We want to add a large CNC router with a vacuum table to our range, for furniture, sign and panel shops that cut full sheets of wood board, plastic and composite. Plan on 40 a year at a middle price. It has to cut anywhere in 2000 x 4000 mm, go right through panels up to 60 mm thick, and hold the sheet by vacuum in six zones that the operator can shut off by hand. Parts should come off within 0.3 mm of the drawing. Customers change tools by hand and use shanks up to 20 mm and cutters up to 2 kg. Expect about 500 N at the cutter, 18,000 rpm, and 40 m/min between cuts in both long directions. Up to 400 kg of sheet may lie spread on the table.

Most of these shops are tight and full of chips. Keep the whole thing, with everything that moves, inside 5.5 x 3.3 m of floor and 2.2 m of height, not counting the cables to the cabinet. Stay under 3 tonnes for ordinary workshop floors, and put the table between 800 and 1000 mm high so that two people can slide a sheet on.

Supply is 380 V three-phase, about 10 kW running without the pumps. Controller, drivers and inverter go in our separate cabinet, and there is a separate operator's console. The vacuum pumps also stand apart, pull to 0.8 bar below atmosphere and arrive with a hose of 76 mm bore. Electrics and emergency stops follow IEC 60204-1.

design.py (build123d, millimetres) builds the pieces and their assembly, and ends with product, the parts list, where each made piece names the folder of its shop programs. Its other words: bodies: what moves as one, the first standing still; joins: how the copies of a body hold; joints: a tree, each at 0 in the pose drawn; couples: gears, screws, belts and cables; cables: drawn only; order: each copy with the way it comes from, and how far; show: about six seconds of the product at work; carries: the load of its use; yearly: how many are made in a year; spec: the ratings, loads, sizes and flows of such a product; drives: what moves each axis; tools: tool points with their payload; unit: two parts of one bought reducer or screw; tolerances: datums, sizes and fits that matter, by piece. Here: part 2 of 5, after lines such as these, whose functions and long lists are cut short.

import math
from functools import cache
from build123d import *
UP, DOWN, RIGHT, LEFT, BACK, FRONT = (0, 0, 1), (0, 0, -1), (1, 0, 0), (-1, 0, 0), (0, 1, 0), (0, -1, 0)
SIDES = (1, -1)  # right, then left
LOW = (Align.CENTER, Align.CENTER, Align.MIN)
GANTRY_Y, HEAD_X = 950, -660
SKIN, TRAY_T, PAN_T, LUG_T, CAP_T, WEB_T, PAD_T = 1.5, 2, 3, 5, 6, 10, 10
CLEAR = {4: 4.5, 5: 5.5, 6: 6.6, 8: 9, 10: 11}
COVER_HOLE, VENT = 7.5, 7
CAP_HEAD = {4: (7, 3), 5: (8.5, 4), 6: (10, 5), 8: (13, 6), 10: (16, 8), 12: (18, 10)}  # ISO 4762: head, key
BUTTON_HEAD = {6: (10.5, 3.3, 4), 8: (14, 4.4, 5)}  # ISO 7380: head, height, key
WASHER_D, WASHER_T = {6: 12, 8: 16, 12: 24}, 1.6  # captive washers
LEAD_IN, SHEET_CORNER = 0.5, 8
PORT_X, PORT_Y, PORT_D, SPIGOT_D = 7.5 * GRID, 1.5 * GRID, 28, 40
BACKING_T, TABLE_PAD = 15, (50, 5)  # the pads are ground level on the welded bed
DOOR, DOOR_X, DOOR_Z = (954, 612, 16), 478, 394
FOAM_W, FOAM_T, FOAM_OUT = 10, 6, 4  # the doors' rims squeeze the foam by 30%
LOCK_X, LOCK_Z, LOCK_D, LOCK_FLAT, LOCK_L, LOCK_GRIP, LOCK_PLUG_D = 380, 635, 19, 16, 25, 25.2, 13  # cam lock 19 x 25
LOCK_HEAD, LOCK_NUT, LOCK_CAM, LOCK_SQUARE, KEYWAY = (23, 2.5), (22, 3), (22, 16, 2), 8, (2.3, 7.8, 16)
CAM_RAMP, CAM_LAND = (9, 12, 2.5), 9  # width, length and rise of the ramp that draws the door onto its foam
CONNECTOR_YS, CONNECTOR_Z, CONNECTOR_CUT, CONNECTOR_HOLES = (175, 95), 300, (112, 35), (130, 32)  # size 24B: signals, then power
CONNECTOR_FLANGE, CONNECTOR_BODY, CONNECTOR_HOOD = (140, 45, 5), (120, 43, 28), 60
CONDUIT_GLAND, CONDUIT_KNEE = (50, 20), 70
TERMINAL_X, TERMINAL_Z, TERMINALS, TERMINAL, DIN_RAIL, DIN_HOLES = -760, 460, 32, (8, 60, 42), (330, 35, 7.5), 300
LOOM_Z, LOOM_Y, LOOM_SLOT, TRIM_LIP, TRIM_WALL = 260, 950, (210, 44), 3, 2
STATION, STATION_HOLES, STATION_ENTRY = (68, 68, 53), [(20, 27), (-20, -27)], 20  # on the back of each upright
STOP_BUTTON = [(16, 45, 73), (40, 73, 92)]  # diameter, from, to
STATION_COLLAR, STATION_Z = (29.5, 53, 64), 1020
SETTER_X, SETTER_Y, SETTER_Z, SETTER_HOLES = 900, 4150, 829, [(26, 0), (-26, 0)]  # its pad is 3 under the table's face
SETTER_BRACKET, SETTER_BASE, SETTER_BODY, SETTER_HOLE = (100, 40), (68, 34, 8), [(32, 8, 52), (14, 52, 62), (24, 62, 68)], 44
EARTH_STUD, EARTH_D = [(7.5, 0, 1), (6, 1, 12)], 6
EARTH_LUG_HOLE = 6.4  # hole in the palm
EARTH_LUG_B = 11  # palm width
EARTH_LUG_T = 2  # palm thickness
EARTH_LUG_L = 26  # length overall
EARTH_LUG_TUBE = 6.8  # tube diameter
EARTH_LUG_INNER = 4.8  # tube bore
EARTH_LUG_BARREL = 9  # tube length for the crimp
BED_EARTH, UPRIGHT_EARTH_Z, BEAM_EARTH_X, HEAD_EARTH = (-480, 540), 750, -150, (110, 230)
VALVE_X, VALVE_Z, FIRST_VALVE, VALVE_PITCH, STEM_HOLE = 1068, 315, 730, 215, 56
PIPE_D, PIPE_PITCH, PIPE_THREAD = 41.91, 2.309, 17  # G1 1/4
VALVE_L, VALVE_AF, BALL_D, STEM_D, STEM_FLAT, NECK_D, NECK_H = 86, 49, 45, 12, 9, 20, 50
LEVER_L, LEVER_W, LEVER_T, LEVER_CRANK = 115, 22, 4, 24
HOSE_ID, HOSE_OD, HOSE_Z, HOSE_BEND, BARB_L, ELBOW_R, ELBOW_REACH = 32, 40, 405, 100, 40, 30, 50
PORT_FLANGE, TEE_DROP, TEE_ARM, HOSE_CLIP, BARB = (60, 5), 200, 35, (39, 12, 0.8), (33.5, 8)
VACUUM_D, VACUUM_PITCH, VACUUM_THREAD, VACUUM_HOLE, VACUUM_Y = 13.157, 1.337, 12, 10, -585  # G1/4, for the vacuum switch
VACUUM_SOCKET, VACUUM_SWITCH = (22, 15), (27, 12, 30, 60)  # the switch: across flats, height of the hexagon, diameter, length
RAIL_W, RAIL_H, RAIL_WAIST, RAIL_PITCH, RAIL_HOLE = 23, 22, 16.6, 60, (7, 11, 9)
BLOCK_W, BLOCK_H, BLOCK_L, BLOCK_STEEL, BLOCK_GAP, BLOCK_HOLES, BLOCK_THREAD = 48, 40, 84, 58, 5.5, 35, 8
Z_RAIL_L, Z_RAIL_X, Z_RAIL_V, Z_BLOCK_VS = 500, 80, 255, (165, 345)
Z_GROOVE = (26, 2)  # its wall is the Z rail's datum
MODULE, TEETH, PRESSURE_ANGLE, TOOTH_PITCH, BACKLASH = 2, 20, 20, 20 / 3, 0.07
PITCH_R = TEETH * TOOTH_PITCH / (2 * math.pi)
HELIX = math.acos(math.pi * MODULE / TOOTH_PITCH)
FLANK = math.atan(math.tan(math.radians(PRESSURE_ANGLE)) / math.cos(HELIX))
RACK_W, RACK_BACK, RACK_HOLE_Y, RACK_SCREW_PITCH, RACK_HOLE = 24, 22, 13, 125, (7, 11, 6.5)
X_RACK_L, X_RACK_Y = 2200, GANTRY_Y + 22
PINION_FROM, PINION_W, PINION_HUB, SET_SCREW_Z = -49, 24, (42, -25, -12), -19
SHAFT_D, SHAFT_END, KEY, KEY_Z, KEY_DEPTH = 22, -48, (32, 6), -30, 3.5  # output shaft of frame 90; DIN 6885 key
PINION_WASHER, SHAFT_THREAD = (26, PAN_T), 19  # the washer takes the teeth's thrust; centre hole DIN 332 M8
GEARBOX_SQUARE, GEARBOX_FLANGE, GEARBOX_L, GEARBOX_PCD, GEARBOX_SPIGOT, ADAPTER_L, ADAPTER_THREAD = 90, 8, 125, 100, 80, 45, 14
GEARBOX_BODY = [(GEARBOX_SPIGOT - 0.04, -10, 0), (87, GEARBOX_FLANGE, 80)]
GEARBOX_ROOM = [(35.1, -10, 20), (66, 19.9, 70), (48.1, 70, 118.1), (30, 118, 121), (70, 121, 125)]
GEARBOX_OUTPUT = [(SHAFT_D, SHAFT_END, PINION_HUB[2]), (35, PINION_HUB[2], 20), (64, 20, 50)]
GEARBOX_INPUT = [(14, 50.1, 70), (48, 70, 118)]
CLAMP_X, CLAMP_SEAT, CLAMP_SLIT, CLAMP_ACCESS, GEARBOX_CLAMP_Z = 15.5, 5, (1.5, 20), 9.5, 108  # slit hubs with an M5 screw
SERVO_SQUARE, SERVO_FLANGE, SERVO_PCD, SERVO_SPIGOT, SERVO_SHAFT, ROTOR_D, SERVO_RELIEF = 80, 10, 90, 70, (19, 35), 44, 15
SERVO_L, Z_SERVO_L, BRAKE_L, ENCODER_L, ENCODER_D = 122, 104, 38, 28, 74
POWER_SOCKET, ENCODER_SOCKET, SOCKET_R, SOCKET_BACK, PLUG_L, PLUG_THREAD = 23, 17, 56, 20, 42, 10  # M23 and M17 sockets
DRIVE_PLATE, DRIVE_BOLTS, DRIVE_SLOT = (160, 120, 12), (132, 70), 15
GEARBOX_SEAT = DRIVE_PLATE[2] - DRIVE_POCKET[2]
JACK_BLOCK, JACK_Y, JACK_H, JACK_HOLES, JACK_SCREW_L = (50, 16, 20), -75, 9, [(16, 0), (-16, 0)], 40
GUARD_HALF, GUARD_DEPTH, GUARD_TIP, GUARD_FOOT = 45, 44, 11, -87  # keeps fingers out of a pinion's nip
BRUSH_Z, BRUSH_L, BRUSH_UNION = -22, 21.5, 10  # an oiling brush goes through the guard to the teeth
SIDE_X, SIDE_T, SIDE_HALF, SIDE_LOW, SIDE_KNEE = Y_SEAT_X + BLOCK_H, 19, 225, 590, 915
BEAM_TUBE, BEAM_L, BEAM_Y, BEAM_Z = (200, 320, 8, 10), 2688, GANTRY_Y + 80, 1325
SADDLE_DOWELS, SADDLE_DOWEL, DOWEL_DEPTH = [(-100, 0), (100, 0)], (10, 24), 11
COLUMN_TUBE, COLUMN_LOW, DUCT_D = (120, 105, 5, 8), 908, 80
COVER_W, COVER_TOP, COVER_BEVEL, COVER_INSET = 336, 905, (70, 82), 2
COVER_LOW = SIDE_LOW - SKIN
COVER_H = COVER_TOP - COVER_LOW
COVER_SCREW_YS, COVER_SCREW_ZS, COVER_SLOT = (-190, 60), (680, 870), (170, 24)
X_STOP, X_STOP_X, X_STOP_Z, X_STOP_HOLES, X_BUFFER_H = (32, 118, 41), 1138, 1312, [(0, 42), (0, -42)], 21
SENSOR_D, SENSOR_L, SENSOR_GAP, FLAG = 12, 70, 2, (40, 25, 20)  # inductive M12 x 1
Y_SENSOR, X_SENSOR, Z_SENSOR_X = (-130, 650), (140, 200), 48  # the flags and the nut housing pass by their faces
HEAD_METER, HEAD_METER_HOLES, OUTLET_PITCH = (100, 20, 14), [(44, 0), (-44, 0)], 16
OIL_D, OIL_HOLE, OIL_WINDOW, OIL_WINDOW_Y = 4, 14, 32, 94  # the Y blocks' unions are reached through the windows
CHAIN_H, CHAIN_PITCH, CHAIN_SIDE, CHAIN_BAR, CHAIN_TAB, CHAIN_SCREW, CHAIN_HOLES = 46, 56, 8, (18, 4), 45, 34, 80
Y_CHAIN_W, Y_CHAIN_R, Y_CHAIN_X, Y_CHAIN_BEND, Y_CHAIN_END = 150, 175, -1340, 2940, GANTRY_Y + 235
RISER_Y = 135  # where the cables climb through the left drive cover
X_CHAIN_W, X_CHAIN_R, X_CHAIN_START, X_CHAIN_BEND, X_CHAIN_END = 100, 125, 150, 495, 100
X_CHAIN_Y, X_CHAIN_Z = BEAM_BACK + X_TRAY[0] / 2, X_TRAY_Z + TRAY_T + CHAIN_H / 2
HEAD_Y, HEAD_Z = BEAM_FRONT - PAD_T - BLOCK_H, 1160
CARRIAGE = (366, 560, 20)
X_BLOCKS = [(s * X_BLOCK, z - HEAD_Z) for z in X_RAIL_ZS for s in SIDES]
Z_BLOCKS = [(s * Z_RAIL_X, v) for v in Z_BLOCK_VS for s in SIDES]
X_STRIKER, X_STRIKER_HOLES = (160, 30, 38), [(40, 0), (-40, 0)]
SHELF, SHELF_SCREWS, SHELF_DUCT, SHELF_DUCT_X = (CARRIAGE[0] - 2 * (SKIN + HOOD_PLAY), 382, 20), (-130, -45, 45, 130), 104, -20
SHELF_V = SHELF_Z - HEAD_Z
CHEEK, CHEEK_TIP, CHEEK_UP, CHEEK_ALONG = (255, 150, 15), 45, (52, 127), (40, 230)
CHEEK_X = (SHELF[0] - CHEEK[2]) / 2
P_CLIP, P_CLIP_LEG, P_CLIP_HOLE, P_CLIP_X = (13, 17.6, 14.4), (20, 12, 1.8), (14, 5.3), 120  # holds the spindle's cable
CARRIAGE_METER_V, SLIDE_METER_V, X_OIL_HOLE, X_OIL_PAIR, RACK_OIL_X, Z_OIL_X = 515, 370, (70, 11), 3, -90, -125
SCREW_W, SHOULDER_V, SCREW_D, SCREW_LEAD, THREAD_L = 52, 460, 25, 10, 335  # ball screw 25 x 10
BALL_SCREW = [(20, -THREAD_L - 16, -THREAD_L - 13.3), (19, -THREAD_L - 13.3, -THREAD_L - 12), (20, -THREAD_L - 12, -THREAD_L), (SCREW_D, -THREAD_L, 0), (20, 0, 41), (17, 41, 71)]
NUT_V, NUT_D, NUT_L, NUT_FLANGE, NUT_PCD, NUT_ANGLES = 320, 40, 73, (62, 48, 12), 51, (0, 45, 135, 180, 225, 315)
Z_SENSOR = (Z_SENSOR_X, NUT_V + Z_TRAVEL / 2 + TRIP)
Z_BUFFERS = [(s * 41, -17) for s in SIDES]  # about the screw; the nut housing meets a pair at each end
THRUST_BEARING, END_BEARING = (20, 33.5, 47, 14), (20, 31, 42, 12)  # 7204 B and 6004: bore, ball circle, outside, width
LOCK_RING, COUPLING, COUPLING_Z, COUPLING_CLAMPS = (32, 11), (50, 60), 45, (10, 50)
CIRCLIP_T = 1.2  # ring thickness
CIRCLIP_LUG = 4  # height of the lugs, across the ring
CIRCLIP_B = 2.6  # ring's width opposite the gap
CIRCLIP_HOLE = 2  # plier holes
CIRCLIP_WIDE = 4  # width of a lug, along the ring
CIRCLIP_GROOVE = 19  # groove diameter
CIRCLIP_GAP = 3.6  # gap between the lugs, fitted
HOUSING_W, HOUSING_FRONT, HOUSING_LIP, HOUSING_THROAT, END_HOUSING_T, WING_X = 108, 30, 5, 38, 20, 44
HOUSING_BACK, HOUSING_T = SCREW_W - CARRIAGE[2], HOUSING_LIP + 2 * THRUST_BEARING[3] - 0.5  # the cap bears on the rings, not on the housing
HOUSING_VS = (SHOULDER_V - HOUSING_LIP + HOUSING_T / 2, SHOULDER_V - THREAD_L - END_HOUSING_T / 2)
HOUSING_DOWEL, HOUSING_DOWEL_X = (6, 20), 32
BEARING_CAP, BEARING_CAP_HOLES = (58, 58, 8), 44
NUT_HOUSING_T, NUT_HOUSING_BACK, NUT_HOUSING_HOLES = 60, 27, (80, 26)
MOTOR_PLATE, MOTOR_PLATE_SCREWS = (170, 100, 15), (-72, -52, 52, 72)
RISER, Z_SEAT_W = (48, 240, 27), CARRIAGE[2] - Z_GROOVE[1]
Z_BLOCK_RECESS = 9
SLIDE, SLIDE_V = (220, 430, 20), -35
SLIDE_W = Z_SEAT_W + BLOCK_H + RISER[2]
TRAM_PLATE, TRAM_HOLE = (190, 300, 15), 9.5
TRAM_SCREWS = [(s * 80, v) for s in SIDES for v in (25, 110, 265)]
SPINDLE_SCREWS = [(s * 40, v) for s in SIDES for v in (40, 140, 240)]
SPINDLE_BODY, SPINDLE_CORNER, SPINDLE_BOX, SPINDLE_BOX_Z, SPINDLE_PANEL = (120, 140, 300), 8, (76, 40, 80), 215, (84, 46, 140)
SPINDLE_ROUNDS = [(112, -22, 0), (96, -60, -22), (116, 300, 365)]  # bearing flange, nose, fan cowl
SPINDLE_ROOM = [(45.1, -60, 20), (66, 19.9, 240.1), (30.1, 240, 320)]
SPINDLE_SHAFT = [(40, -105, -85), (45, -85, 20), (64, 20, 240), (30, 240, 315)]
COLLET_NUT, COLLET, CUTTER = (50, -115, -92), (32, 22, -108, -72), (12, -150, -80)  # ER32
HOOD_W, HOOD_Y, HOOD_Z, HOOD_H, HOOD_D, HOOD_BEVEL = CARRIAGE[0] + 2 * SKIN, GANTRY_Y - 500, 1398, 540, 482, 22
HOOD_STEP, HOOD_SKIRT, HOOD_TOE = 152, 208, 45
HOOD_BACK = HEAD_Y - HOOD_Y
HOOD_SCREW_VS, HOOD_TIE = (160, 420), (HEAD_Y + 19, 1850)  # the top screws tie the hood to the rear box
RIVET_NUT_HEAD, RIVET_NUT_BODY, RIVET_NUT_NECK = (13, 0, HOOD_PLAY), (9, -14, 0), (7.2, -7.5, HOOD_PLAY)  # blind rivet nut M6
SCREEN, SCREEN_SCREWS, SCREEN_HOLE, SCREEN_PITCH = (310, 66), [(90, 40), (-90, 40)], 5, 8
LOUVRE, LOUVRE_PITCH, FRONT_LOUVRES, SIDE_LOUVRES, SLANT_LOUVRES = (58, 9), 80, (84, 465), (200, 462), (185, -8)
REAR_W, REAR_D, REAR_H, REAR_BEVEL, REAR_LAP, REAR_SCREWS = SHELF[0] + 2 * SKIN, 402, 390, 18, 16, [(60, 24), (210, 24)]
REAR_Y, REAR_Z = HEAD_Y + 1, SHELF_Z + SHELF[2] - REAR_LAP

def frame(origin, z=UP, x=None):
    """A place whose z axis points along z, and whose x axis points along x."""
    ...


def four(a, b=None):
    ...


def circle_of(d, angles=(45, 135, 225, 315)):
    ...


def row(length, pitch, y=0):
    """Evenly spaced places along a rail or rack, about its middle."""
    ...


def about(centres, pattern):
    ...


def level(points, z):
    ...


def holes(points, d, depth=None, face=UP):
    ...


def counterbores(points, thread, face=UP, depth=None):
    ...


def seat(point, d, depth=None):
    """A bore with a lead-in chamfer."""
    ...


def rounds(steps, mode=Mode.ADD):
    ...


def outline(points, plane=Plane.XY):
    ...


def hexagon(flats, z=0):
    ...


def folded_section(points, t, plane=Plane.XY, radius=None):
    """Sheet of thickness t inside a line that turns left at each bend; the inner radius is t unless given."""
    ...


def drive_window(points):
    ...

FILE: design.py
def make_pinion_guard():
    """Origin on the pinion's axis; it is screwed on from behind the jack block."""
    w, relief = GUARD_HALF, 3 * PAN_T
    with BuildPart() as guard:
        extrude(folded_section([(-w, GUARD_TIP), (-w, -w), (w, -w), (w, GUARD_TIP)], PAN_T, Plane.XY.offset(-GUARD_DEPTH)), GUARD_DEPTH - relief, dir=UP)
        extrude(folded_section([(PAN_T - w, -GUARD_DEPTH), (PAN_T - w, 0), (GUARD_FOOT, 0)], PAN_T, Plane.YZ), w - relief, both=True)
        holes(about([(0, JACK_Y)], JACK_HOLES), CLEAR[6])
        holes([(w, 0, BRUSH_Z)], 6, 2 * PAN_T, RIGHT)
    return guard.part


def make_jack_block():
    with BuildPart() as block:
        Box(*JACK_BLOCK, align=LOW)
        holes(JACK_HOLES, CLEAR[6])
        holes([(0, 0, JACK_H)], 8, face=BACK)
    return block.part


def cover_edge():
    """The drive cover seen from the front, from its lower inner corner."""
    return [(0, 0), (COVER_W, 0), (COVER_W, COVER_H - COVER_BEVEL[1]), (COVER_W - COVER_BEVEL[0], COVER_H)]


def drive_cover(side):
    with BuildPart() as cover:
        extrude(folded_section([*cover_edge(), (SIDE_T + 1, COVER_H)], SKIN, Plane.XZ), SIDE_HALF, both=True)
        with Locations((SIDE_T, side * (BEAM_Y - GANTRY_Y), COVER_H)):  # notch under the column
            Box(2 * (COLUMN_TUBE[1] - SKIN), COLUMN_TUBE[0] - 2 * SKIN, 4 * SKIN, mode=Mode.SUBTRACT)
        if side < 0:
            with BuildSketch():  # open slot that slides over the cables' grommet
                with Locations((0, -RISER_Y)):
                    SlotOverall(COVER_SLOT[0] - 2 * (Y_CHAIN_X + SIDE_X), COVER_SLOT[1])
            extrude(amount=SKIN, mode=Mode.SUBTRACT)
        holes([(SIDE_T / 2, side * y) for y in COVER_SCREW_YS], COVER_HOLE, 2 * SKIN)
    return cover.part


def make_right_drive_cover():
    return drive_cover(1)


def make_left_drive_cover():
    return drive_cover(-1)


def make_drive_cover_front():
    with BuildPart() as end:
        extrude(outline([(COVER_INSET, 0), *cover_edge()[1:], (COVER_INSET, COVER_H)]), SKIN / 2, both=True)  # it stays clear of the Y buffer
        fillet(end.edges().filter_by(Axis.Z), 2 * SKIN)
    return end.part


def make_drive_cover_back():
    with BuildPart() as end:
        add(make_drive_cover_front())
        holes([(SIDE_T / 2, z - COVER_LOW) for z in COVER_SCREW_ZS], COVER_HOLE)
    return end.part


# ======== Carriage
def make_carriage_plate():
    w, h, t = CARRIAGE
    with BuildPart() as plate:
        Box(w, h, t, align=(Align.CENTER, Align.MIN, Align.MIN))
        with Locations(*[(s * (Z_RAIL_X + (Z_GROOVE[0] - RAIL_W) / 2), h / 2, Z_SEAT_W) for s in SIDES]):  # the rails lie against the inner flanks
            Box(Z_GROOVE[0], h, Z_GROOVE[1], align=LOW, mode=Mode.SUBTRACT)
        counterbores(level(about(X_BLOCKS, four(BLOCK_HOLES)), t), 6)
        holes([(s * Z_RAIL_X, Z_RAIL_V + v) for s in SIDES for v, _ in row(Z_RAIL_L, RAIL_PITCH)], 6)
        counterbores([(s * WING_X, v, 0) for s in SIDES for v in HOUSING_VS], 8, DOWN)
        holes([(s * HOUSING_DOWEL_X, v, t) for s in SIDES for v in HOUSING_VS], HOUSING_DOWEL[0], DOWEL_DEPTH)
        counterbores([(x, SHELF_V + SHELF[2] / 2, t) for x in SHELF_SCREWS], 8)
        holes([(s * CHEEK_X, SHELF_V + SHELF[2] + v) for s in SIDES for v in CHEEK_UP], CLEAR[6])
        holes(about([(0, X_STOP_Z - HEAD_Z)], X_STRIKER_HOLES), 8)
        holes([Z_SENSOR], SENSOR_D)
        holes(about([(0, CARRIAGE_METER_V)], HEAD_METER_HOLES), 4)
        holes([(Z_OIL_X, CARRIAGE_METER_V)], OIL_HOLE)
        holes([(s * HOUSING_DOWEL_X, h, t / 2) for s in SIDES], HOUSING_DOWEL[0], DOWEL_DEPTH + 1, BACK)
        holes([(x, h, t / 2) for x in MOTOR_PLATE_SCREWS], 8, 21, BACK)
        holes([(P_CLIP_X + P_CLIP_HOLE[0], h, t / 2)], 5, 12, BACK)
        for s in SIDES:
            holes([(s * w / 2, v, t / 2) for v in HOOD_SCREW_VS], 6, 19, (s, 0, 0))
    return plate.part


def make_drive_shelf():
    pinion, chain = [(0, X_RACK_Y + PITCH_R - HEAD_Y)], X_CHAIN_Y - HEAD_Y
    with BuildPart() as shelf:
        Box(*SHELF, align=(Align.CENTER, Align.MIN, Align.MIN))
        extrude(drive_window(pinion), SHELF[2], mode=Mode.SUBTRACT)
        holes(about(pinion, four(*DRIVE_BOLTS)), 8)
        holes(about(about(pinion, [(0, -JACK_Y)]), JACK_HOLES), 6)
        holes([(SHELF_DUCT_X, chain)], SHELF_DUCT)
        holes([(X_CHAIN_END - CHAIN_SCREW, chain + s * CHAIN_HOLES / 2) for s in SIDES], 6)
        holes([(s * CHEEK_X, y) for s in SIDES for y in CHEEK_ALONG], CLEAR[6])
        holes([X_SENSOR], SENSOR_D)
        holes([(s * X_OIL_HOLE[0], X_OIL_HOLE[1]) for s in SIDES] + about(pinion, [(RACK_OIL_X, 0)]), OIL_HOLE)
        holes([HEAD_EARTH], 6)
        holes([(x, 0, SHELF[2] / 2) for x in SHELF_SCREWS], 8, 21, FRONT)
    return shelf.part


def make_shelf_cheek():
    length, h, t = CHEEK
    with BuildPart() as cheek:
        extrude(outline([(0, 0), (length, 0), (length, CHEEK_TIP), (CHEEK_TIP, h), (0, h)]), t)
        holes(REAR_SCREWS, 6)
        holes([(0, v, t / 2) for v in CHEEK_UP], 6, 15, LEFT)
        holes([(y, 0, t / 2) for y in CHEEK_ALONG], 6, 15, FRONT)
    return cheek.part


def make_x_striker():
    with BuildPart() as striker:
        Box(*X_STRIKER, align=LOW)
        counterbores(level(X_STRIKER_HOLES, X_STRIKER[2]), 8)
        holes([(s * (X_OIL_HOLE[0] - X_OIL_PAIR), 0, X_OIL_HOLE[1]) for s in SIDES], VENT, face=BACK)  # for the lower blocks' oil lines
    return striker.part


def make_z_motor_plate():
    """Origin on the screw's axis."""
    with BuildPart() as plate:
        with Locations((0, SCREW_W)):
            Box(*MOTOR_PLATE, align=(Align.CENTER, Align.MAX, Align.MIN))
        seat((0, 0, MOTOR_PLATE[2]), SERVO_SPIGOT)
        holes(circle_of(SERVO_PCD), 5)
        holes([(x, SCREW_W - CARRIAGE[2] / 2) for x in MOTOR_PLATE_SCREWS], CLEAR[8])
        holes([(s * HOUSING_DOWEL_X, SCREW_W - CARRIAGE[2] / 2) for s in SIDES], HOUSING_DOWEL[0])
    return plate.part


def screw_housing(t):
    """A block round the screw's axis, screwed and dowelled to the carriage plate by its back."""
    with BuildPart() as housing:
        with Locations((0, HOUSING_BACK)):
            Box(HOUSING_W, HOUSING_BACK + HOUSING_FRONT, t, align=(Align.CENTER, Align.MAX, Align.MIN))
        holes([(s * WING_X, HOUSING_BACK, t / 2) for s in SIDES], 8, 19, BACK)
        holes([(s * HOUSING_DOWEL_X, HOUSING_BACK, t / 2) for s in SIDES], HOUSING_DOWEL[0], DOWEL_DEPTH, BACK)
    return housing.part


def make_thrust_housing():
    with BuildPart() as housing:
        add(screw_housing(HOUSING_T))
        Hole(HOUSING_THROAT / 2)
        seat((0, 0, HOUSING_T), THRUST_BEARING[2], HOUSING_T - HOUSING_LIP)
        holes(Z_BUFFERS, 6)
        holes(level(four(BEARING_CAP_HOLES), HOUSING_T), 5, 12)
    return housing.part


def make_end_housing():
    with BuildPart() as housing:
        add(screw_housing(END_HOUSING_T))
        seat((0, 0, END_HOUSING_T), END_BEARING[2])
        holes(Z_BUFFERS, 6)
    return housing.part


def make_bearing_cap():
    with BuildPart() as cap:
        with BuildSketch():
            RectangleRounded(*BEARING_CAP[:2], 6)
        extrude(amount=BEARING_CAP[2])
        Hole(HOUSING_THROAT / 2)
        holes(four(BEARING_CAP_HOLES), CLEAR[5])
    return cap.part


def hood_plan():
    w = HOOD_W / 2
    return [(-w, HOOD_D), (-w, HOOD_BEVEL), (HOOD_BEVEL - w, 0), (w - HOOD_BEVEL, 0), (w, HOOD_BEVEL), (w, HOOD_D)]


def make_hood():
    knee, toe, low = HOOD_BEVEL + 8, HOOD_BACK - HOOD_TOE, -HOOD_SKIRT
    slant = -math.degrees(math.atan2(HOOD_SKIRT, toe - knee))
    with BuildPart() as hood:
        extrude(folded_section(hood_plan(), SKIN, Plane.XY.offset(low)), HOOD_SKIRT + HOOD_H, dir=UP)
        extrude(outline([(0, 0), (knee, 0), (toe, low), (0, low)], Plane.YZ), HOOD_W, both=True, mode=Mode.SUBTRACT)  # opening for the spindle
        extrude(outline([(HOOD_BACK, low), (HOOD_D, low), (HOOD_D, HOOD_STEP), (HOOD_BACK, HOOD_STEP)], Plane.YZ), HOOD_W, both=True, mode=Mode.SUBTRACT)  # room for the beam
        with BuildSketch(Plane.XZ):  # vents in the front
            with Locations(*[(0, z) for z in FRONT_LOUVRES]):
                with GridLocations(LOUVRE_PITCH, 0, 4, 1):
                    Rectangle(*LOUVRE)
        extrude(amount=2 * SKIN, both=True, mode=Mode.SUBTRACT)
        with BuildSketch(Plane.YZ):  # vents in both sides
            with Locations(Location(SIDE_LOUVRES), Location(SLANT_LOUVRES, slant)):
                with GridLocations(LOUVRE_PITCH, 0, 4, 1):
                    Rectangle(*LOUVRE)
        extrude(amount=HOOD_W, both=True, mode=Mode.SUBTRACT)
        holes([(0, HOOD_BACK - CARRIAGE[2] / 2, HEAD_Z + v - HOOD_Z) for v in HOOD_SCREW_VS], COVER_HOLE, face=RIGHT)
        holes([(0, HOOD_TIE[0] - HOOD_Y, HOOD_TIE[1] - HOOD_Z)], COVER_HOLE, face=RIGHT)
        holes([(x, 0, row_z + s * z) for row_z, s in zip(FRONT_LOUVRES, (-1, 1)) for x, z in SCREEN_SCREWS], CLEAR[6], 2 * SKIN, FRONT)
    return hood.part


def make_vent_screen():
    """Lies behind a row of the front's vents; origin in the middle of the row."""
    with BuildPart() as screen:
        with BuildSketch():
            with Locations((0, SCREEN_SCREWS[0][1] / 2)):
                RectangleRounded(*SCREEN, SHEET_CORNER)
            with GridLocations(LOUVRE_PITCH, 0, 4, 1):  # perforation
                with GridLocations(SCREEN_PITCH, 0, LOUVRE[0] // SCREEN_PITCH, 1):
                    Circle(SCREEN_HOLE / 2, mode=Mode.SUBTRACT)
        extrude(amount=SKIN)
        holes(SCREEN_SCREWS, CLEAR[6])
    return screen.part


def make_hood_top():
    with BuildPart() as top:
        extrude(outline(hood_plan()), SKIN)
        fillet(top.edges().filter_by(Axis.Z), 2 * SKIN)
    return top.part


def rear_plan():
    w = REAR_W / 2
    return [(w, 0), (w, REAR_D - REAR_BEVEL), (w - REAR_BEVEL, REAR_D), (REAR_BEVEL - w, REAR_D), (-w, REAR_D - REAR_BEVEL), (-w, 0)]


def make_rear_hood():
    with BuildPart() as hood:
        extrude(folded_section(rear_plan(), SKIN), REAR_H, dir=UP)
        holes([(0, y - 1, z + REAR_LAP) for y, z in REAR_SCREWS], COVER_HOLE, face=RIGHT)
        holes([(0, HOOD_TIE[0] - REAR_Y, HOOD_TIE[1] - REAR_Z)], RIVET_NUT_BODY[0], face=RIGHT)
    return hood.part


def make_rear_hood_top():
    with BuildPart() as top:
        extrude(outline(rear_plan()), SKIN)
        fillet(top.edges().filter_by(Axis.Z), 2 * SKIN)
    return top.part


# ======== Z slide
def make_slide_plate():
    with BuildPart() as plate:
        Box(*SLIDE, align=(Align.CENTER, Align.MIN, Align.MIN))
        with Locations((0, -SLIDE_V)):
            counterbores(level(about(Z_BLOCKS, four(BLOCK_HOLES)), SLIDE[2]), 6, depth=Z_BLOCK_RECESS)
            counterbores(level(about([(0, NUT_V - NUT_HOUSING_T / 2)], four(*NUT_HOUSING_HOLES)), SLIDE[2]), 8)
            holes(about([(0, SLIDE_METER_V)], HEAD_METER_HOLES), 4)
            holes([(0, NUT_V + NUT_FLANGE[2] / 2)], OIL_HOLE)  # to the oil port in the ball nut's flange
        holes(TRAM_SCREWS, 8)
    return plate.part


def make_slide_riser():
    with BuildPart() as riser:
        Box(*RISER, align=LOW)
        holes(about([(0, v - sum(Z_BLOCK_VS) / 2) for v in Z_BLOCK_VS], four(BLOCK_HOLES)), CLEAR[6])
    return riser.part


def make_nut_housing():
    front = SCREW_W - SLIDE_W
    with BuildPart() as housing:
        with Locations((0, front)):
            Box(HOUSING_W, NUT_HOUSING_BACK - front, NUT_HOUSING_T, align=(Align.CENTER, Align.MIN, Align.MIN))
        seat((0, 0, NUT_HOUSING_T), NUT_D)
        holes(level(circle_of(NUT_PCD, NUT_ANGLES), NUT_HOUSING_T), 6, 18)
        holes([(x, front, NUT_HOUSING_T / 2 + z) for x, z in four(*NUT_HOUSING_HOLES)], 8, 19, FRONT)
    return housing.part


def make_spindle_plate():
    with BuildPart() as plate:
        Box(*TRAM_PLATE, align=(Align.CENTER, Align.MIN, Align.MIN))
        counterbores(level(SPINDLE_SCREWS, 0), 8, DOWN)
        holes(TRAM_SCREWS, TRAM_HOLE)  # wide, so that the spindle can be set square to the table
    return plate.part


# ======== Bought: fasteners
@cache
def make_cap_screw(d, length, washer=0):
    head, key = CAP_HEAD[d]
    with BuildPart() as screw:
        rounds([(d, washer - length, washer), (head, washer, washer + d)])
        if washer:
            rounds([(WASHER_D[d], 0, washer)])
        extrude(hexagon(key, washer + d), -0.55 * d, mode=Mode.SUBTRACT)
    return screw.part


@cache
def make_button_screw(d, length):
    head, h, key = BUTTON_HEAD[d]
    with BuildPart() as screw:
        with BuildSketch(Plane.XZ):
            with BuildLine():
                Polyline((0.6 * key, h), (0, h), (0, -length), (d / 2, -length), (d / 2, 0), (head / 2, 0), (head / 2, 0.5))
                RadiusArc((0.6 * key, h), (head / 2, 0.5), 0.6 * head)
            make_face()
        revolve(axis=Axis.Z)
        extrude(hexagon(key, h), -0.6 * h, mode=Mode.SUBTRACT)
    return screw.part


def make_nut(d, flats, h, collar=0):
    with BuildPart() as nut:
        extrude(hexagon(flats), h)
        if collar:
            rounds([(0.94 * flats, h, h + collar)])
        Hole(d / 2)
    return nut.part


def make_rivet_nut():
    with BuildPart() as nut:
        rounds([RIVET_NUT_HEAD, RIVET_NUT_BODY])  # the body fills its hole; knurl and fold are left off
        chamfer(nut.edges().sort_by(Axis.Z)[0], LEAD_IN)
        rounds([RIVET_NUT_NECK], Mode.SUBTRACT)
        holes([(0, 0)], 6)
    return nut.part


def make_dowel(d, length):
    with BuildPart() as dowel:
        Cylinder(d / 2, length, align=LOW)
        chamfer(dowel.edges().filter_by(GeomType.CIRCLE), d / 10)
    return dowel.part


def make_set_screw(d, length):
    with BuildPart() as screw:
        rounds([(d, -length, 0)])
        extrude(hexagon(d / 2), -d / 2, mode=Mode.SUBTRACT)
    return screw.part


def make_ring(inside, outside, h):
    with BuildPart() as ring:
        Cylinder(outside / 2, h, align=LOW)
        Hole(inside / 2)
    return ring.part


def make_o_ring(bore, cord):
    with BuildPart() as ring:
        Torus((bore + cord) / 2, cord / 2)
    return ring.part


def make_buffer(d, h, stud, length):
    with BuildPart() as buffer:
        rounds([(d, 0, h), (stud, -length, 0)])
        fillet(buffer.edges().sort_by(Axis.Z)[-1], d / 5)
    return buffer.part


# ======== Bought: guides, racks and drives
def rail_section(play=0):
    w, n, h = RAIL_W / 2 + play, RAIL_WAIST / 2 + play, RAIL_H
    half = [(w, 0), (w, 0.45 * h), (n, 0.58 * h), (n, 0.68 * h), (w, 0.8 * h), (w, 0.95 * h + play), (w - 0.05 * h, h + play)]
    return outline(half + [(-y, z) for y, z in half[::-1]], Plane.YZ)


def make_rail(length):
    with BuildPart() as rail:
        extrude(rail_section(), length / 2, both=True)
        with Locations(*level(row(length, RAIL_PITCH), RAIL_H)):
            CounterBoreHole(RAIL_HOLE[0] / 2, RAIL_HOLE[1] / 2, RAIL_HOLE[2])
    return rail.part


@cache
def make_guide_block():
    with BuildPart() as block:
        with Locations((0, 0, BLOCK_GAP)):
            Box(BLOCK_STEEL, BLOCK_W, BLOCK_H - BLOCK_GAP, align=LOW)
            Box(BLOCK_L, BLOCK_W - 2, BLOCK_H - BLOCK_GAP - 2, align=LOW)  # end caps with wipers
        extrude(rail_section(0.05), BLOCK_L, both=True, mode=Mode.SUBTRACT)
        holes(level(four(BLOCK_HOLES), BLOCK_H), 6, BLOCK_THREAD)
    return block.part


def make_rack(length):
    """Pitch line on y = 0, teeth toward -y, a gap at the middle."""
    lean, count = math.tan(HELIX), round(length / TOOTH_PITCH / 2) + 2
    root, tip = (TOOTH_PITCH / 4 + BACKLASH / 2 + depth * math.tan(FLANK) for depth in (-1.25 * MODULE, MODULE))
    gap = [(-tip, -MODULE), (-root, 1.25 * MODULE), (root, 1.25 * MODULE), (tip, -MODULE)]
    teeth = about([(k * TOOTH_PITCH + lean * RACK_W / 2, 0) for k in range(-count, count + 1)], gap)
    with BuildPart() as rack:
        extrude(outline([*teeth, (teeth[-1][0], RACK_BACK), (teeth[0][0], RACK_BACK)]), RACK_W / math.cos(HELIX), dir=(-math.sin(HELIX), 0, math.cos(HELIX)))
        Box(length, 4 * RACK_W, 4 * RACK_W, mode=Mode.INTERSECT)
        with Locations(*level(row(length, RACK_SCREW_PITCH, RACK_HOLE_Y), RACK_W)):
            CounterBoreHole(RACK_HOLE[0] / 2, RACK_HOLE[1] / 2, RACK_HOLE[2], RACK_W)
    return rack.part


def make_pinion():
    """Involute teeth; one points along +y in the middle of the rack's width."""
    base, root, tip = PITCH_R * math.cos(FLANK), PITCH_R - 1.25 * MODULE, PITCH_R + MODULE
    twist, mesh = math.degrees(math.tan(HELIX) / PITCH_R), RACK_W / 2 - GEARBOX_SEAT - SIDE_T - BLOCK_H

    def flank(r, side):
        roll = math.acos(min(base / r, 1))
        angle = side * (math.pi / (2 * TEETH) + math.tan(FLANK) - FLANK - math.tan(roll) + roll)
        return r * math.cos(angle), r * math.sin(angle)

    with BuildSketch() as tooth:
        with BuildLine():
            for s in SIDES:
                Spline(*[flank(base + (tip - base) * k / 4, s) for k in range(5)])
            Line(flank(tip, 1), flank(tip, -1))
            Polyline(flank(base, 1), flank(root - 1, 1), flank(root - 1, -1), flank(base, -1))
        make_face()
    with BuildSketch(Plane.XY.offset(PINION_FROM)) as section:
        Circle(root)
        with PolarLocations(0, TEETH, twist * (PINION_FROM - mesh)):
            add(tooth.sketch)
    with BuildPart() as pinion:
        add(Solid.extrude_linear_with_rotation(section.sketch.face(), (0, 0, PINION_FROM), (0, 0, PINION_W), twist * PINION_W))
        rounds([PINION_HUB])
        rounds([(SHAFT_D, PINION_FROM, 0)], Mode.SUBTRACT)
        Box(KEY[1], SHAFT_D / 2 + KEY[1] - KEY_DEPTH + 0.3, -PINION_FROM, align=(Align.CENTER, Align.MIN, Align.MAX), mode=Mode.SUBTRACT)
        holes([(0, PINION_HUB[0] / 2, SET_SCREW_Z)], 6, SHAFT_D / 2, BACK)
    return pinion.part


def make_pinion_key():
    with BuildPart() as key:
        with BuildSketch(Plane((0, SHAFT_D / 2 - KEY_DEPTH, KEY_Z), UP, BACK)):
            SlotOverall(*KEY)
        extrude(amount=KEY[1])
    return key.part


def make_gearbox_housing():
    with BuildPart() as housing:
        Box(GEARBOX_SQUARE, GEARBOX_SQUARE, GEARBOX_FLANGE, align=LOW)
        with Locations((0, 0, GEARBOX_L - ADAPTER_L)):
            Box(GEARBOX_SQUARE, GEARBOX_SQUARE, ADAPTER_L, align=LOW)
        chamfer(housing.edges().filter_by(Axis.Z), 5)
        rounds(GEARBOX_BODY)
        rounds(GEARBOX_ROOM, Mode.SUBTRACT)
        holes(level(circle_of(GEARBOX_PCD), 0), CLEAR[6], GEARBOX_FLANGE, DOWN)
        holes(level(circle_of(SERVO_PCD), GEARBOX_L), 5, ADAPTER_THREAD)
        holes([(CLAMP_X, GEARBOX_SQUARE / 2, GEARBOX_CLAMP_Z)], CLAMP_ACCESS, GEARBOX_SQUARE / 2, BACK)
    return housing.part


def make_gearbox_output():
    with BuildPart() as shaft:
        rounds(GEARBOX_OUTPUT)
        add(make_pinion_key(), mode=Mode.SUBTRACT)
        holes([(0, 0, SHAFT_END)], 8, SHAFT_THREAD, DOWN)
    return shaft.part


def clamp_slit(z):
    """Slits a hub toward +x; its screw goes in from +y."""
    with Locations((0, 0, z)):
        Box(2 * CLAMP_X, *CLAMP_SLIT, align=(Align.MIN, Align.CENTER, Align.CENTER), mode=Mode.SUBTRACT)
    with Locations(frame((CLAMP_X, 0, z), BACK)):
        rounds([(5, -2 * CLAMP_X, 0), (CLEAR[5], 0, CLAMP_SEAT), (CLAMP_ACCESS, CLAMP_SEAT, 2 * CLAMP_X)], Mode.SUBTRACT)


def make_gearbox_input():
    with BuildPart() as hub:
        rounds(GEARBOX_INPUT)
        holes([(0, 0, GEARBOX_L)], SERVO_SHAFT[0], SERVO_SHAFT[1] + 2)
        clamp_slit(GEARBOX_CLAMP_Z)
    return hub.part


def socket(d, z):
    """A threaded, keyed socket that points along +x."""
    with Locations(frame((ENCODER_D / 2 - 4, 0, z), RIGHT)):
        Cylinder(d / 2, SOCKET_R - ENCODER_D / 2 + 4, align=LOW)
    holes([(SOCKET_R, 0, z)], d - 5, PLUG_THREAD, RIGHT)
    with Locations((SOCKET_R - PLUG_THREAD / 2, 0, z + d / 2 - 2.5)):
        Box(PLUG_THREAD, 2, 2)


def make_servo_stator(length):
    with BuildPart() as stator:
        Box(SERVO_SQUARE, SERVO_SQUARE, length, align=LOW)
        with Locations(*level(four(SERVO_SQUARE), SERVO_FLANGE)):  # the corners are open for the driver
            Box(2 * SERVO_RELIEF, 2 * SERVO_RELIEF, length, align=LOW, mode=Mode.SUBTRACT)
        rounds([(SERVO_SPIGOT - 0.04, -3, 0)])
        socket(POWER_SOCKET, length - SOCKET_BACK)
        rounds([(SERVO_SHAFT[0] + 0.1, -3, length), (ROTOR_D + 1, 14.9, length - 14.9)], Mode.SUBTRACT)
        holes(circle_of(SERVO_PCD), CLEAR[5])
    return stator.part


def make_servo_rotor(length, tail=0):
    with BuildPart() as rotor:
        rounds([(SERVO_SHAFT[0], -SERVO_SHAFT[1], length + tail + ENCODER_L / 2), (ROTOR_D, 15, length - 15)])
    return rotor.part


@cache
def make_servo_encoder():
    with BuildPart() as encoder:
        Cylinder(ENCODER_D / 2, ENCODER_L, align=LOW)
        fillet(encoder.edges().sort_by(Axis.Z)[-1], 3)
        socket(ENCODER_SOCKET, ENCODER_L / 2)
        Hole(SERVO_SHAFT[0] / 2 + 0.5, ENCODER_L / 2 + 1)
    return encoder.part


def make_plug(d):
    with BuildPart() as plug:
        rounds([(d + 4, 0, PLUG_L / 3), (d, PLUG_L / 3, PLUG_L)])
        chamfer(plug.edges().sort_by(Axis.Z)[-1], 3)
        Hole(d / 2, PLUG_THREAD)
    return plug.part


def make_ball_screw():
    with BuildPart() as screw:
        rounds(BALL_SCREW)
        ends = screw.edges().filter_by(GeomType.CIRCLE).sort_by(Axis.Z)
        chamfer([ends[0], ends[-1]], LEAD_IN)
    return screw.part


def make_ball_nut():
    with BuildPart() as nut:
        Cylinder(NUT_FLANGE[0] / 2, NUT_FLANGE[2], align=LOW)
        Box(*NUT_FLANGE, align=LOW, mode=Mode.INTERSECT)
        holes(circle_of(NUT_PCD, NUT_ANGLES), CLEAR[6])
        rounds([(NUT_D - 0.04, -NUT_L, 0)])
        chamfer(nut.edges().sort_by(Axis.Z)[0], LEAD_IN)
        Hole(SCREW_D / 2)
    return nut.part


def make_inner_ring(bore, circle, outside, width):
    with BuildPart() as ring:
        add(make_ring(bore, circle - 0.4 * width, width))
        with Locations((0, 0, width / 2)):
            Torus(circle / 2, 0.28 * width)  # the row of balls
    return ring.part


def make_outer_ring(bore, circle, outside, width):
    with BuildPart() as ring:
        add(make_ring(circle + 0.25 * width, outside, width))
        with Locations((0, 0, width / 2)):
            Torus(circle / 2, 0.28 * width + 0.02, mode=Mode.SUBTRACT)
    return ring.part


def make_bearing_lock_nut():
    with BuildPart() as nut:
        add(make_ring(THRUST_BEARING[0], *LOCK_RING))
        chamfer(nut.edges().group_by(Axis.Z)[0].sort_by(SortBy.LENGTH)[-1], 2)  # it bears on the inner ring only
        with PolarLocations(LOCK_RING[0] / 2, 4):
            Box(4, 4, LOCK_RING[1], align=LOW, mode=Mode.SUBTRACT)
    return nut.part

def make_circlip_ring():
    inner = CIRCLIP_GROOVE / 2  # it sits on the groove's floor
    across = CIRCLIP_GAP / 2 + CIRCLIP_WIDE / 2  # from the middle to a plier hole
    with BuildPart() as ring:
        with BuildSketch() as flat:
            with Locations((0, 0.2 * CIRCLIP_B)):
                Circle(inner + 0.8 * CIRCLIP_B)  # off centre: the ring thins towards its lugs
            with Locations((-across, -0.6 * inner), (across, -0.6 * inner)):
                Rectangle(CIRCLIP_WIDE, inner + CIRCLIP_LUG, align=(Align.CENTER, Align.MAX))
            Circle(inner + CIRCLIP_LUG, mode=Mode.INTERSECT)
            Circle(inner, mode=Mode.SUBTRACT)
            Rectangle(CIRCLIP_GAP, inner + 2 * CIRCLIP_LUG, align=(Align.CENTER, Align.MAX), mode=Mode.SUBTRACT)
            fillet(flat.vertices(), 0.15 * CIRCLIP_B)
            down = math.sqrt((inner + CIRCLIP_LUG - CIRCLIP_HOLE) ** 2 - across**2)
            with Locations((-across, -down), (across, -down)):
                Circle(CIRCLIP_HOLE / 2, mode=Mode.SUBTRACT)  # for the pliers
        extrude(amount=CIRCLIP_T)
    return ring.part


def make_coupling():
    d, length = COUPLING
    with BuildPart() as coupling:
        rounds([(d, 0, 0.4 * length), (d - 6, 0.4 * length, 0.6 * length), (d, 0.6 * length, length)])
        rounds([(BALL_SCREW[-1][0], 0, length / 2), (SERVO_SHAFT[0], length / 2, length)], Mode.SUBTRACT)
        for z in COUPLING_CLAMPS:
            clamp_slit(z)
    return coupling.part


# ======== Bought: spindle
def make_spindle_body():
    front = -SPINDLE_BODY[1] / 2
    with BuildPart() as body:
        Box(*SPINDLE_BODY, align=LOW)
        chamfer(body.edges().filter_by(Axis.Z), SPINDLE_CORNER)
        rounds(SPINDLE_ROUNDS)
        with Locations((0, front - SPINDLE_BOX[1] / 2, SPINDLE_BOX_Z)):  # terminal box with its socket
            Box(*SPINDLE_BOX, align=LOW)
            Cylinder(POWER_SOCKET / 2, SPINDLE_BOX[2] + PLUG_THREAD + 2, align=LOW)
        with Locations((0, front, SPINDLE_PANEL[2])):  # recess of the rating plate
            Box(SPINDLE_PANEL[0], 3, SPINDLE_PANEL[1], mode=Mode.SUBTRACT)
        with Locations((0, 0, SPINDLE_ROUNDS[-1][2])):  # air inlets
            with PolarLocations(36, 12):
                Box(30, 7, 20, mode=Mode.SUBTRACT)
        holes(level(four(SPINDLE_BODY[0] - 28, SPINDLE_BODY[1] - 28), 0), 14, 25, DOWN)  # air outlets
        rounds(SPINDLE_ROOM, Mode.SUBTRACT)
        holes([(x, -front, z) for x, z in SPINDLE_SCREWS], 8, 16, BACK)
    return body.part


def collet_cone(mode):
    wide, narrow, start, end = COLLET
    with Locations((0, 0, start)):
        Cone(wide / 2, narrow / 2, end - start, align=LOW, mode=mode)


def make_spindle_shaft():
    with BuildPart() as shaft:
        rounds(SPINDLE_SHAFT)
        collet_cone(Mode.SUBTRACT)
    return shaft.part


def make_collet():
    with BuildPart() as collet:
        collet_cone(Mode.ADD)
        rounds([(CUTTER[0], *COLLET[2:])], Mode.SUBTRACT)
        with Locations((0, 0, COLLET[2])):
            with PolarLocations(0, 3, angular_range=180):
                Box(COLLET[0], 0.8, 0.8 * (COLLET[3] - COLLET[2]), align=LOW, mode=Mode.SUBTRACT)
    return collet.part


def make_collet_nut():
    d, start, end = COLLET_NUT
    with BuildPart() as nut:
        rounds([COLLET_NUT])
        chamfer(nut.edges().sort_by(Axis.Z)[0], 3)
        rounds([(SPINDLE_SHAFT[0][0], COLLET[2], end), (COLLET[1], start, end)], Mode.SUBTRACT)
        with Locations((0, 0, start)):
            with PolarLocations(d / 2, 6):
                Box(5, 6, end - start, mode=Mode.SUBTRACT)
    return nut.part


def make_cutter():
    d, tip, _ = CUTTER
    with BuildPart() as cutter:
        rounds([CUTTER])
        with Locations((0, 0, tip)):  # two straight flutes
            with PolarLocations(d / 8, 2):
                Box(d, d, 2.5 * d, align=Align.MIN, mode=Mode.SUBTRACT)
    return cutter.part


# ======== Bought: vacuum fittings
def make_valve_body():
    """The pipe runs along z, the stem along +x."""
    half = VALVE_L / 2
    with BuildPart() as body:
        extrude(hexagon(VALVE_AF).rotate(Axis.Z, 30), half, both=True)
        rounds([(VALVE_AF + 9, PIPE_THREAD - half, half - PIPE_THREAD)])
        with Locations(frame((0, 0, 0), RIGHT)):
            Cylinder(NECK_D / 2, NECK_H, align=LOW)
            Cylinder(STEM_D / 2 + 0.05, NECK_H, align=LOW, mode=Mode.SUBTRACT)
        rounds([(HOSE_ID, -half, half), (PIPE_D, -half, PIPE_THREAD + 1 - half), (PIPE_D, half - PIPE_THREAD - 1, half)], Mode.SUBTRACT)
        Sphere(BALL_D / 2 + 0.1, rotation=(0, 0, 180), mode=Mode.SUBTRACT)
    return body.part


def stem_section(z, play=0):
    with BuildSketch(Plane.YZ.offset(z)) as sketch:
        Circle(STEM_D / 2 + play)
        Rectangle(STEM_FLAT + 2 * play, 2 * STEM_D, mode=Mode.INTERSECT)
    return sketch.sketch


def make_valve_ball():
    with BuildPart() as ball:
        Sphere(BALL_D / 2, rotation=(0, 0, 180))
        with Locations(frame((0, 0, 0), RIGHT)):
            rounds([(STEM_D, 0, NECK_H + 1), (8, 0, NECK_H + LEVER_T + 10)])
        extrude(stem_section(NECK_H + 1), LEVER_T - 0.5)
        Hole(HOSE_ID / 2)
    return ball.part


def make_valve_lever():
    root, grip = NECK_H + 1, NECK_H + 1 + LEVER_CRANK
    edge = [(root, LEVER_W / 2), (root, -LEVER_W * 0.7), (grip, -LEVER_W * 1.2), (grip, -LEVER_L)]
    with BuildPart() as lever:
        extrude(outline(edge + [(x + LEVER_T, z + LEVER_T / 2) for x, z in edge[::-1]], Plane.XZ), LEVER_W / 2, both=True)
        with BuildSketch(Plane.XY.offset(-LEVER_L)):  # plastic sleeve
            with Locations((grip + LEVER_T / 2, 0)):
                RectangleRounded(2 * LEVER_T, LEVER_W + LEVER_T, 3)
        extrude(amount=LEVER_L - 1.4 * LEVER_W)
        extrude(stem_section(root, 0.05), LEVER_T, mode=Mode.SUBTRACT)
    return lever.part


def barbed_end():
    with BuildPart() as end:
        Cylinder(HOSE_ID / 2, BARB_L, align=LOW)
        with Locations(*[(0, 0, BARB_L - k * BARB[1]) for k in (1, 2, 3)]):
            Cone(BARB[0] / 2, HOSE_ID / 2, BARB[1], align=LOW)
        Hole(PORT_D / 2)
    return end.part


def make_hose_elbow():
    rise = HOSE_Z - VALVE_Z - VALVE_L / 2
    with BuildPart() as elbow:
        add(make_hose([(0, 0, 0), (0, 0, rise), (-ELBOW_REACH, 0, rise)], ELBOW_R, PORT_D))
        extrude(hexagon(VALVE_AF).rotate(Axis.Z, 30), 10)
        rounds([(PIPE_D, -PIPE_THREAD, 0)])
        rounds([(PORT_D, -PIPE_THREAD, 10)], Mode.SUBTRACT)
        with Locations(frame((-ELBOW_REACH, 0, rise), LEFT)):
            add(barbed_end())
    return elbow.part


def make_port_tail(drop=PORT_FLANGE[1]):
    with BuildPart() as tail:
        rounds([(SPIGOT_D - 0.1, -drop, BACKING_T - 1), (PORT_FLANGE[0], -PORT_FLANGE[1], 0)])
        Hole(PORT_D / 2)
        with Locations(frame((0, 0, -drop), DOWN)):
            add(barbed_end())
    return tail.part


def make_port_tee():
    with BuildPart() as tee:
        add(make_port_tail(TEE_DROP + TEE_ARM))
        with Locations(frame((0, 0, -TEE_DROP), BACK)):
            rounds([(HOSE_OD - 4, 0, TEE_ARM)])
            rounds([(PORT_D - 1, 0, TEE_ARM)], Mode.SUBTRACT)
        with Locations(frame((0, TEE_ARM, -TEE_DROP), BACK)):
            add(barbed_end())
        Hole(PORT_D / 2)
    return tee.part


def make_hose(corners, bend=HOSE_BEND, bore=HOSE_ID):
    points = [Vector(p) - Vector(corners[0]) for p in corners]
    with BuildPart() as hose:
        with BuildLine():
            FilletPolyline(*points, radius=bend)
        with BuildSketch(Plane(points[0], z_dir=points[1])):
            Circle(HOSE_OD / 2)
            Circle(bore / 2, mode=Mode.SUBTRACT)
        sweep()
    return hose.part


def make_hose_clip():
    d, w, t = HOSE_CLIP  # as tightened
    with BuildPart() as clip:
        Cylinder(d / 2 + t, w)
        with Locations((d / 2 + 4, 0)):  # worm housing
            Box(9, 20, w)
        Hole(d / 2)
    return clip.part


# ======== Bought: locks, electrics, lubrication
def lock_section(play=0):
    with BuildSketch() as sketch:
        Circle((LOCK_D + play) / 2)
        Rectangle(LOCK_FLAT + play, 2 * LOCK_D, mode=Mode.INTERSECT)
    return sketch.sketch


def make_cam_lock():
    with BuildPart() as lock:
        Cylinder(LOCK_HEAD[0] / 2, LOCK_HEAD[1], align=LOW)
        chamfer(lock.edges().sort_by(Axis.Z)[-1], 1)
        extrude(lock_section(), -LOCK_L)
        rounds([(LOCK_PLUG_D + 0.1, -LOCK_L, 0), (LOCK_PLUG_D + 3.1, 0, LOCK_HEAD[1])], Mode.SUBTRACT)
    return lock.part


def make_lock_plug():
    with BuildPart() as plug:
        rounds([(LOCK_PLUG_D, -LOCK_GRIP, 0.1), (LOCK_PLUG_D + 3, 0.1, LOCK_HEAD[1])])
        with Locations((0, 0, -LOCK_GRIP - LOCK_CAM[2])):
            Box(LOCK_SQUARE, LOCK_SQUARE, LOCK_CAM[2], align=LOW)
            Hole(4 / 2, 10)
        with Locations((0, 0, LOCK_HEAD[1] - KEYWAY[2])):
            Box(*KEYWAY, align=LOW, mode=Mode.SUBTRACT)
    return plug.part


def make_lock_cam():
    (reach, w, t), (ramp_w, ramp_l, rise) = LOCK_CAM, CAM_RAMP
    crest = w / 2 - CAM_LAND
    with BuildPart() as cam:
        with BuildSketch():
            RectangleRounded(w, w, 3)
            with Locations((crest, 0)):
                Rectangle(CAM_LAND, reach, align=Align.MIN)
        extrude(amount=-t)
        extrude(outline([(crest, 0), (crest - ramp_w, -rise), (crest - ramp_w, -rise - t), (crest, -t)], Plane.XZ.offset(-reach)), ramp_l)
        rounds([(w - 2, -t - 1, -t)])
        Box(LOCK_SQUARE, LOCK_SQUARE, 2 * t, mode=Mode.SUBTRACT)
        Hole(CLEAR[4] / 2)
    return cam.part


def make_door_seal():
    w, h = DOOR_X + DOOR[0] / 2 + FOAM_OUT, DOOR[1] + 2 * FOAM_OUT
    with BuildPart() as seal:
        with BuildSketch():
            Rectangle(2 * w, h)
            Rectangle(2 * (w - FOAM_W), h - 2 * FOAM_W, mode=Mode.SUBTRACT)
            Rectangle(FOAM_W, h)
        extrude(amount=FOAM_T)
    return seal.part


def make_earth_stud():
    with BuildPart() as stud:
        rounds(EARTH_STUD)
    return stud.part


def make_earth_terminal():
    end = EARTH_LUG_L - EARTH_LUG_B / 2
    with BuildPart() as lug:
        with BuildSketch():
            Circle(EARTH_LUG_B / 2)
            with Locations((EARTH_LUG_B / 4, 0)):
                Rectangle(EARTH_LUG_B / 2 + 0.2, EARTH_LUG_B)
            Circle(EARTH_LUG_HOLE / 2, mode=Mode.SUBTRACT)
        extrude(amount=EARTH_LUG_T)
        with BuildSketch(Plane.YZ.offset(EARTH_LUG_B / 2)):  # the flat palm opens into the tube
            with Locations((0, EARTH_LUG_T / 2)):
                RectangleRounded(EARTH_LUG_B, EARTH_LUG_T, 0.2 * EARTH_LUG_T)
        with BuildSketch(Plane.YZ.offset(end - EARTH_LUG_BARREL)):
            with Locations((0, EARTH_LUG_TUBE / 2)):
                RectangleRounded(EARTH_LUG_TUBE, EARTH_LUG_TUBE, EARTH_LUG_TUBE / 2 - 0.02)  # as good as round
        loft()
        with BuildSketch(Plane.YZ.offset(end - EARTH_LUG_BARREL)):
            with Locations((0, EARTH_LUG_TUBE / 2)):
                Circle(EARTH_LUG_TUBE / 2)
        extrude(amount=EARTH_LUG_BARREL)
        with BuildSketch(Plane.YZ.offset(end)):
            with Locations((0, EARTH_LUG_TUBE / 2)):
                Circle(EARTH_LUG_INNER / 2)
        extrude(amount=-EARTH_LUG_BARREL, mode=Mode.SUBTRACT)
        with Locations((end - EARTH_LUG_BARREL + 1.3, 0, EARTH_LUG_TUBE)):
            Cylinder(0.8, EARTH_LUG_TUBE, mode=Mode.SUBTRACT)  # to see that the wire is home
    return lug.part


def make_cable_clip():
    _, outside, w = P_CLIP
    with BuildPart() as clip:
        Box(*P_CLIP_LEG, align=(Align.MIN, Align.CENTER, Align.MIN))
        holes([(P_CLIP_HOLE[0], 0)], P_CLIP_HOLE[1])
        with Locations(frame((0, -w / 2, outside / 2), BACK)):
            add(make_ring(*P_CLIP))
    return clip.part


def make_home_switch():
    with BuildPart() as switch:
        rounds([(SENSOR_D - 1.5, 0, 2), (SENSOR_D, 2, SENSOR_L)])
    return switch.part


def make_vacuum_switch():
    flats, h, d, length = VACUUM_SWITCH
    with BuildPart() as switch:
        extrude(hexagon(flats), h)
        rounds([(VACUUM_D, -VACUUM_THREAD, 0), (d, h, length)])
    return switch.part


def make_tool_setter():
    with BuildPart() as setter:
        with BuildSketch():
            SlotOverall(*SETTER_BASE[:2])
        extrude(amount=SETTER_BASE[2])
        rounds(SETTER_BODY)
        holes(SETTER_HOLES, CLEAR[5])
    return setter.part


def make_stop_station():
    with BuildPart() as station:
        Box(*STATION, align=LOW)
        fillet(station.edges().filter_by(Axis.Z), 5)
        rounds([STATION_COLLAR])
        rounds([(STOP_BUTTON[0][0] + 0.2, STOP_BUTTON[0][1] - 5, STATION_COLLAR[2])], Mode.SUBTRACT)
        with Locations(*level(STATION_HOLES, STATION[2])):
            CounterBoreHole(CLEAR[4] / 2, 5, STATION[2] - 11)
    return station.part


def make_stop_button():
    with BuildPart() as button:
        rounds(STOP_BUTTON)
        fillet(button.edges().sort_by(Axis.Z)[-1], 8)
    return button.part


def make_base_connector():
    with BuildPart() as base:
        Box(*CONNECTOR_FLANGE, align=LOW)
        Box(*CONNECTOR_BODY, align=LOW)
        Box(CONNECTOR_CUT[0] - 4, CONNECTOR_CUT[1] - 4, CONNECTOR_BODY[2])
        holes(four(*CONNECTOR_HOLES), CLEAR[4])
    return base.part


def make_connector_hood():
    with BuildPart() as hood:
        Box(*CONNECTOR_BODY[:2], CONNECTOR_HOOD, align=LOW)
        chamfer(hood.edges().filter_by(Axis.Y).group_by(Axis.Z)[-1].sort_by(Axis.X)[0], CONNECTOR_HOOD / 2)
        with Locations(frame((CONNECTOR_BODY[0] / 2, 0, CONNECTOR_HOOD / 2), RIGHT)):  # side entry, with the conduit's gland
            Cylinder(CONDUIT_GLAND[0] / 2, CONDUIT_GLAND[1], align=LOW)
    return hood.part


def make_terminal_rail():  # EN 60715 top-hat rail
    length, w, h = DIN_RAIL
    with BuildPart() as rail:
        Box(length, w - 8, h, align=LOW)
        with Locations((0, 0, h - 1)):
            Box(length, w, 1, align=LOW)
        with Locations((0, 0, 1)):
            Box(length, w - 10, h, align=LOW, mode=Mode.SUBTRACT)
        holes([(s * DIN_HOLES / 2, 0) for s in SIDES], CLEAR[4])
    return rail.part


def make_terminal_row():
    pitch, w, h = TERMINAL
    length = pitch * TERMINALS
    with BuildPart() as terminals:
        with Locations((0, 0, -3)):
            Box(length, w, h + 3, align=LOW)
        for gap, depth in ((DIN_RAIL[1], 1), (DIN_RAIL[1] - 1.2, 3)):  # the feet snap behind the rail's flanges
            Box(length, gap, depth, align=(Align.CENTER, Align.CENTER, Align.MAX), mode=Mode.SUBTRACT)
        with Locations((0, 0, h)):
            with GridLocations(pitch, 0, TERMINALS - 1, 1):
                Box(0.5, w, h, mode=Mode.SUBTRACT)
            with GridLocations(pitch, 0.7 * w, TERMINALS, 2):
                Box(pitch / 2, pitch / 2, h / 2, mode=Mode.SUBTRACT)
    return terminals.part


def make_grommet(length, width, panel):
    with BuildPart() as grommet:
        for grow, start, h, mode in ((TRIM_LIP, -TRIM_WALL, TRIM_WALL, Mode.ADD), (0, 0, panel, Mode.ADD), (TRIM_LIP, panel, TRIM_WALL, Mode.ADD),
                                     (-2 * TRIM_WALL, -TRIM_WALL, panel + 2 * TRIM_WALL, Mode.SUBTRACT)):
            with BuildSketch(Plane.XY.offset(start)):
                if length > width:
                    SlotOverall(length + 2 * grow, width + 2 * grow)
                else:
                    Circle(width / 2 + grow)
            extrude(amount=h, mode=mode)
    return grommet.part


def make_cable_entry():
    """A grommet whose membrane closes round each cable."""
    with BuildPart() as entry:
        add(make_grommet(*LOOM_SLOT, PAN_T))
        with BuildSketch():
            SlotOverall(*LOOM_SLOT)
        extrude(amount=PAN_T)
        for name, d in (LOOM | {"earth": EARTH_D, "setter": SETTER_LEAD, "vacuum": VACUUM_LEAD}).items():
            holes([(ENTRY_LANE[name], 0)], d + 0.2)
    return entry.part
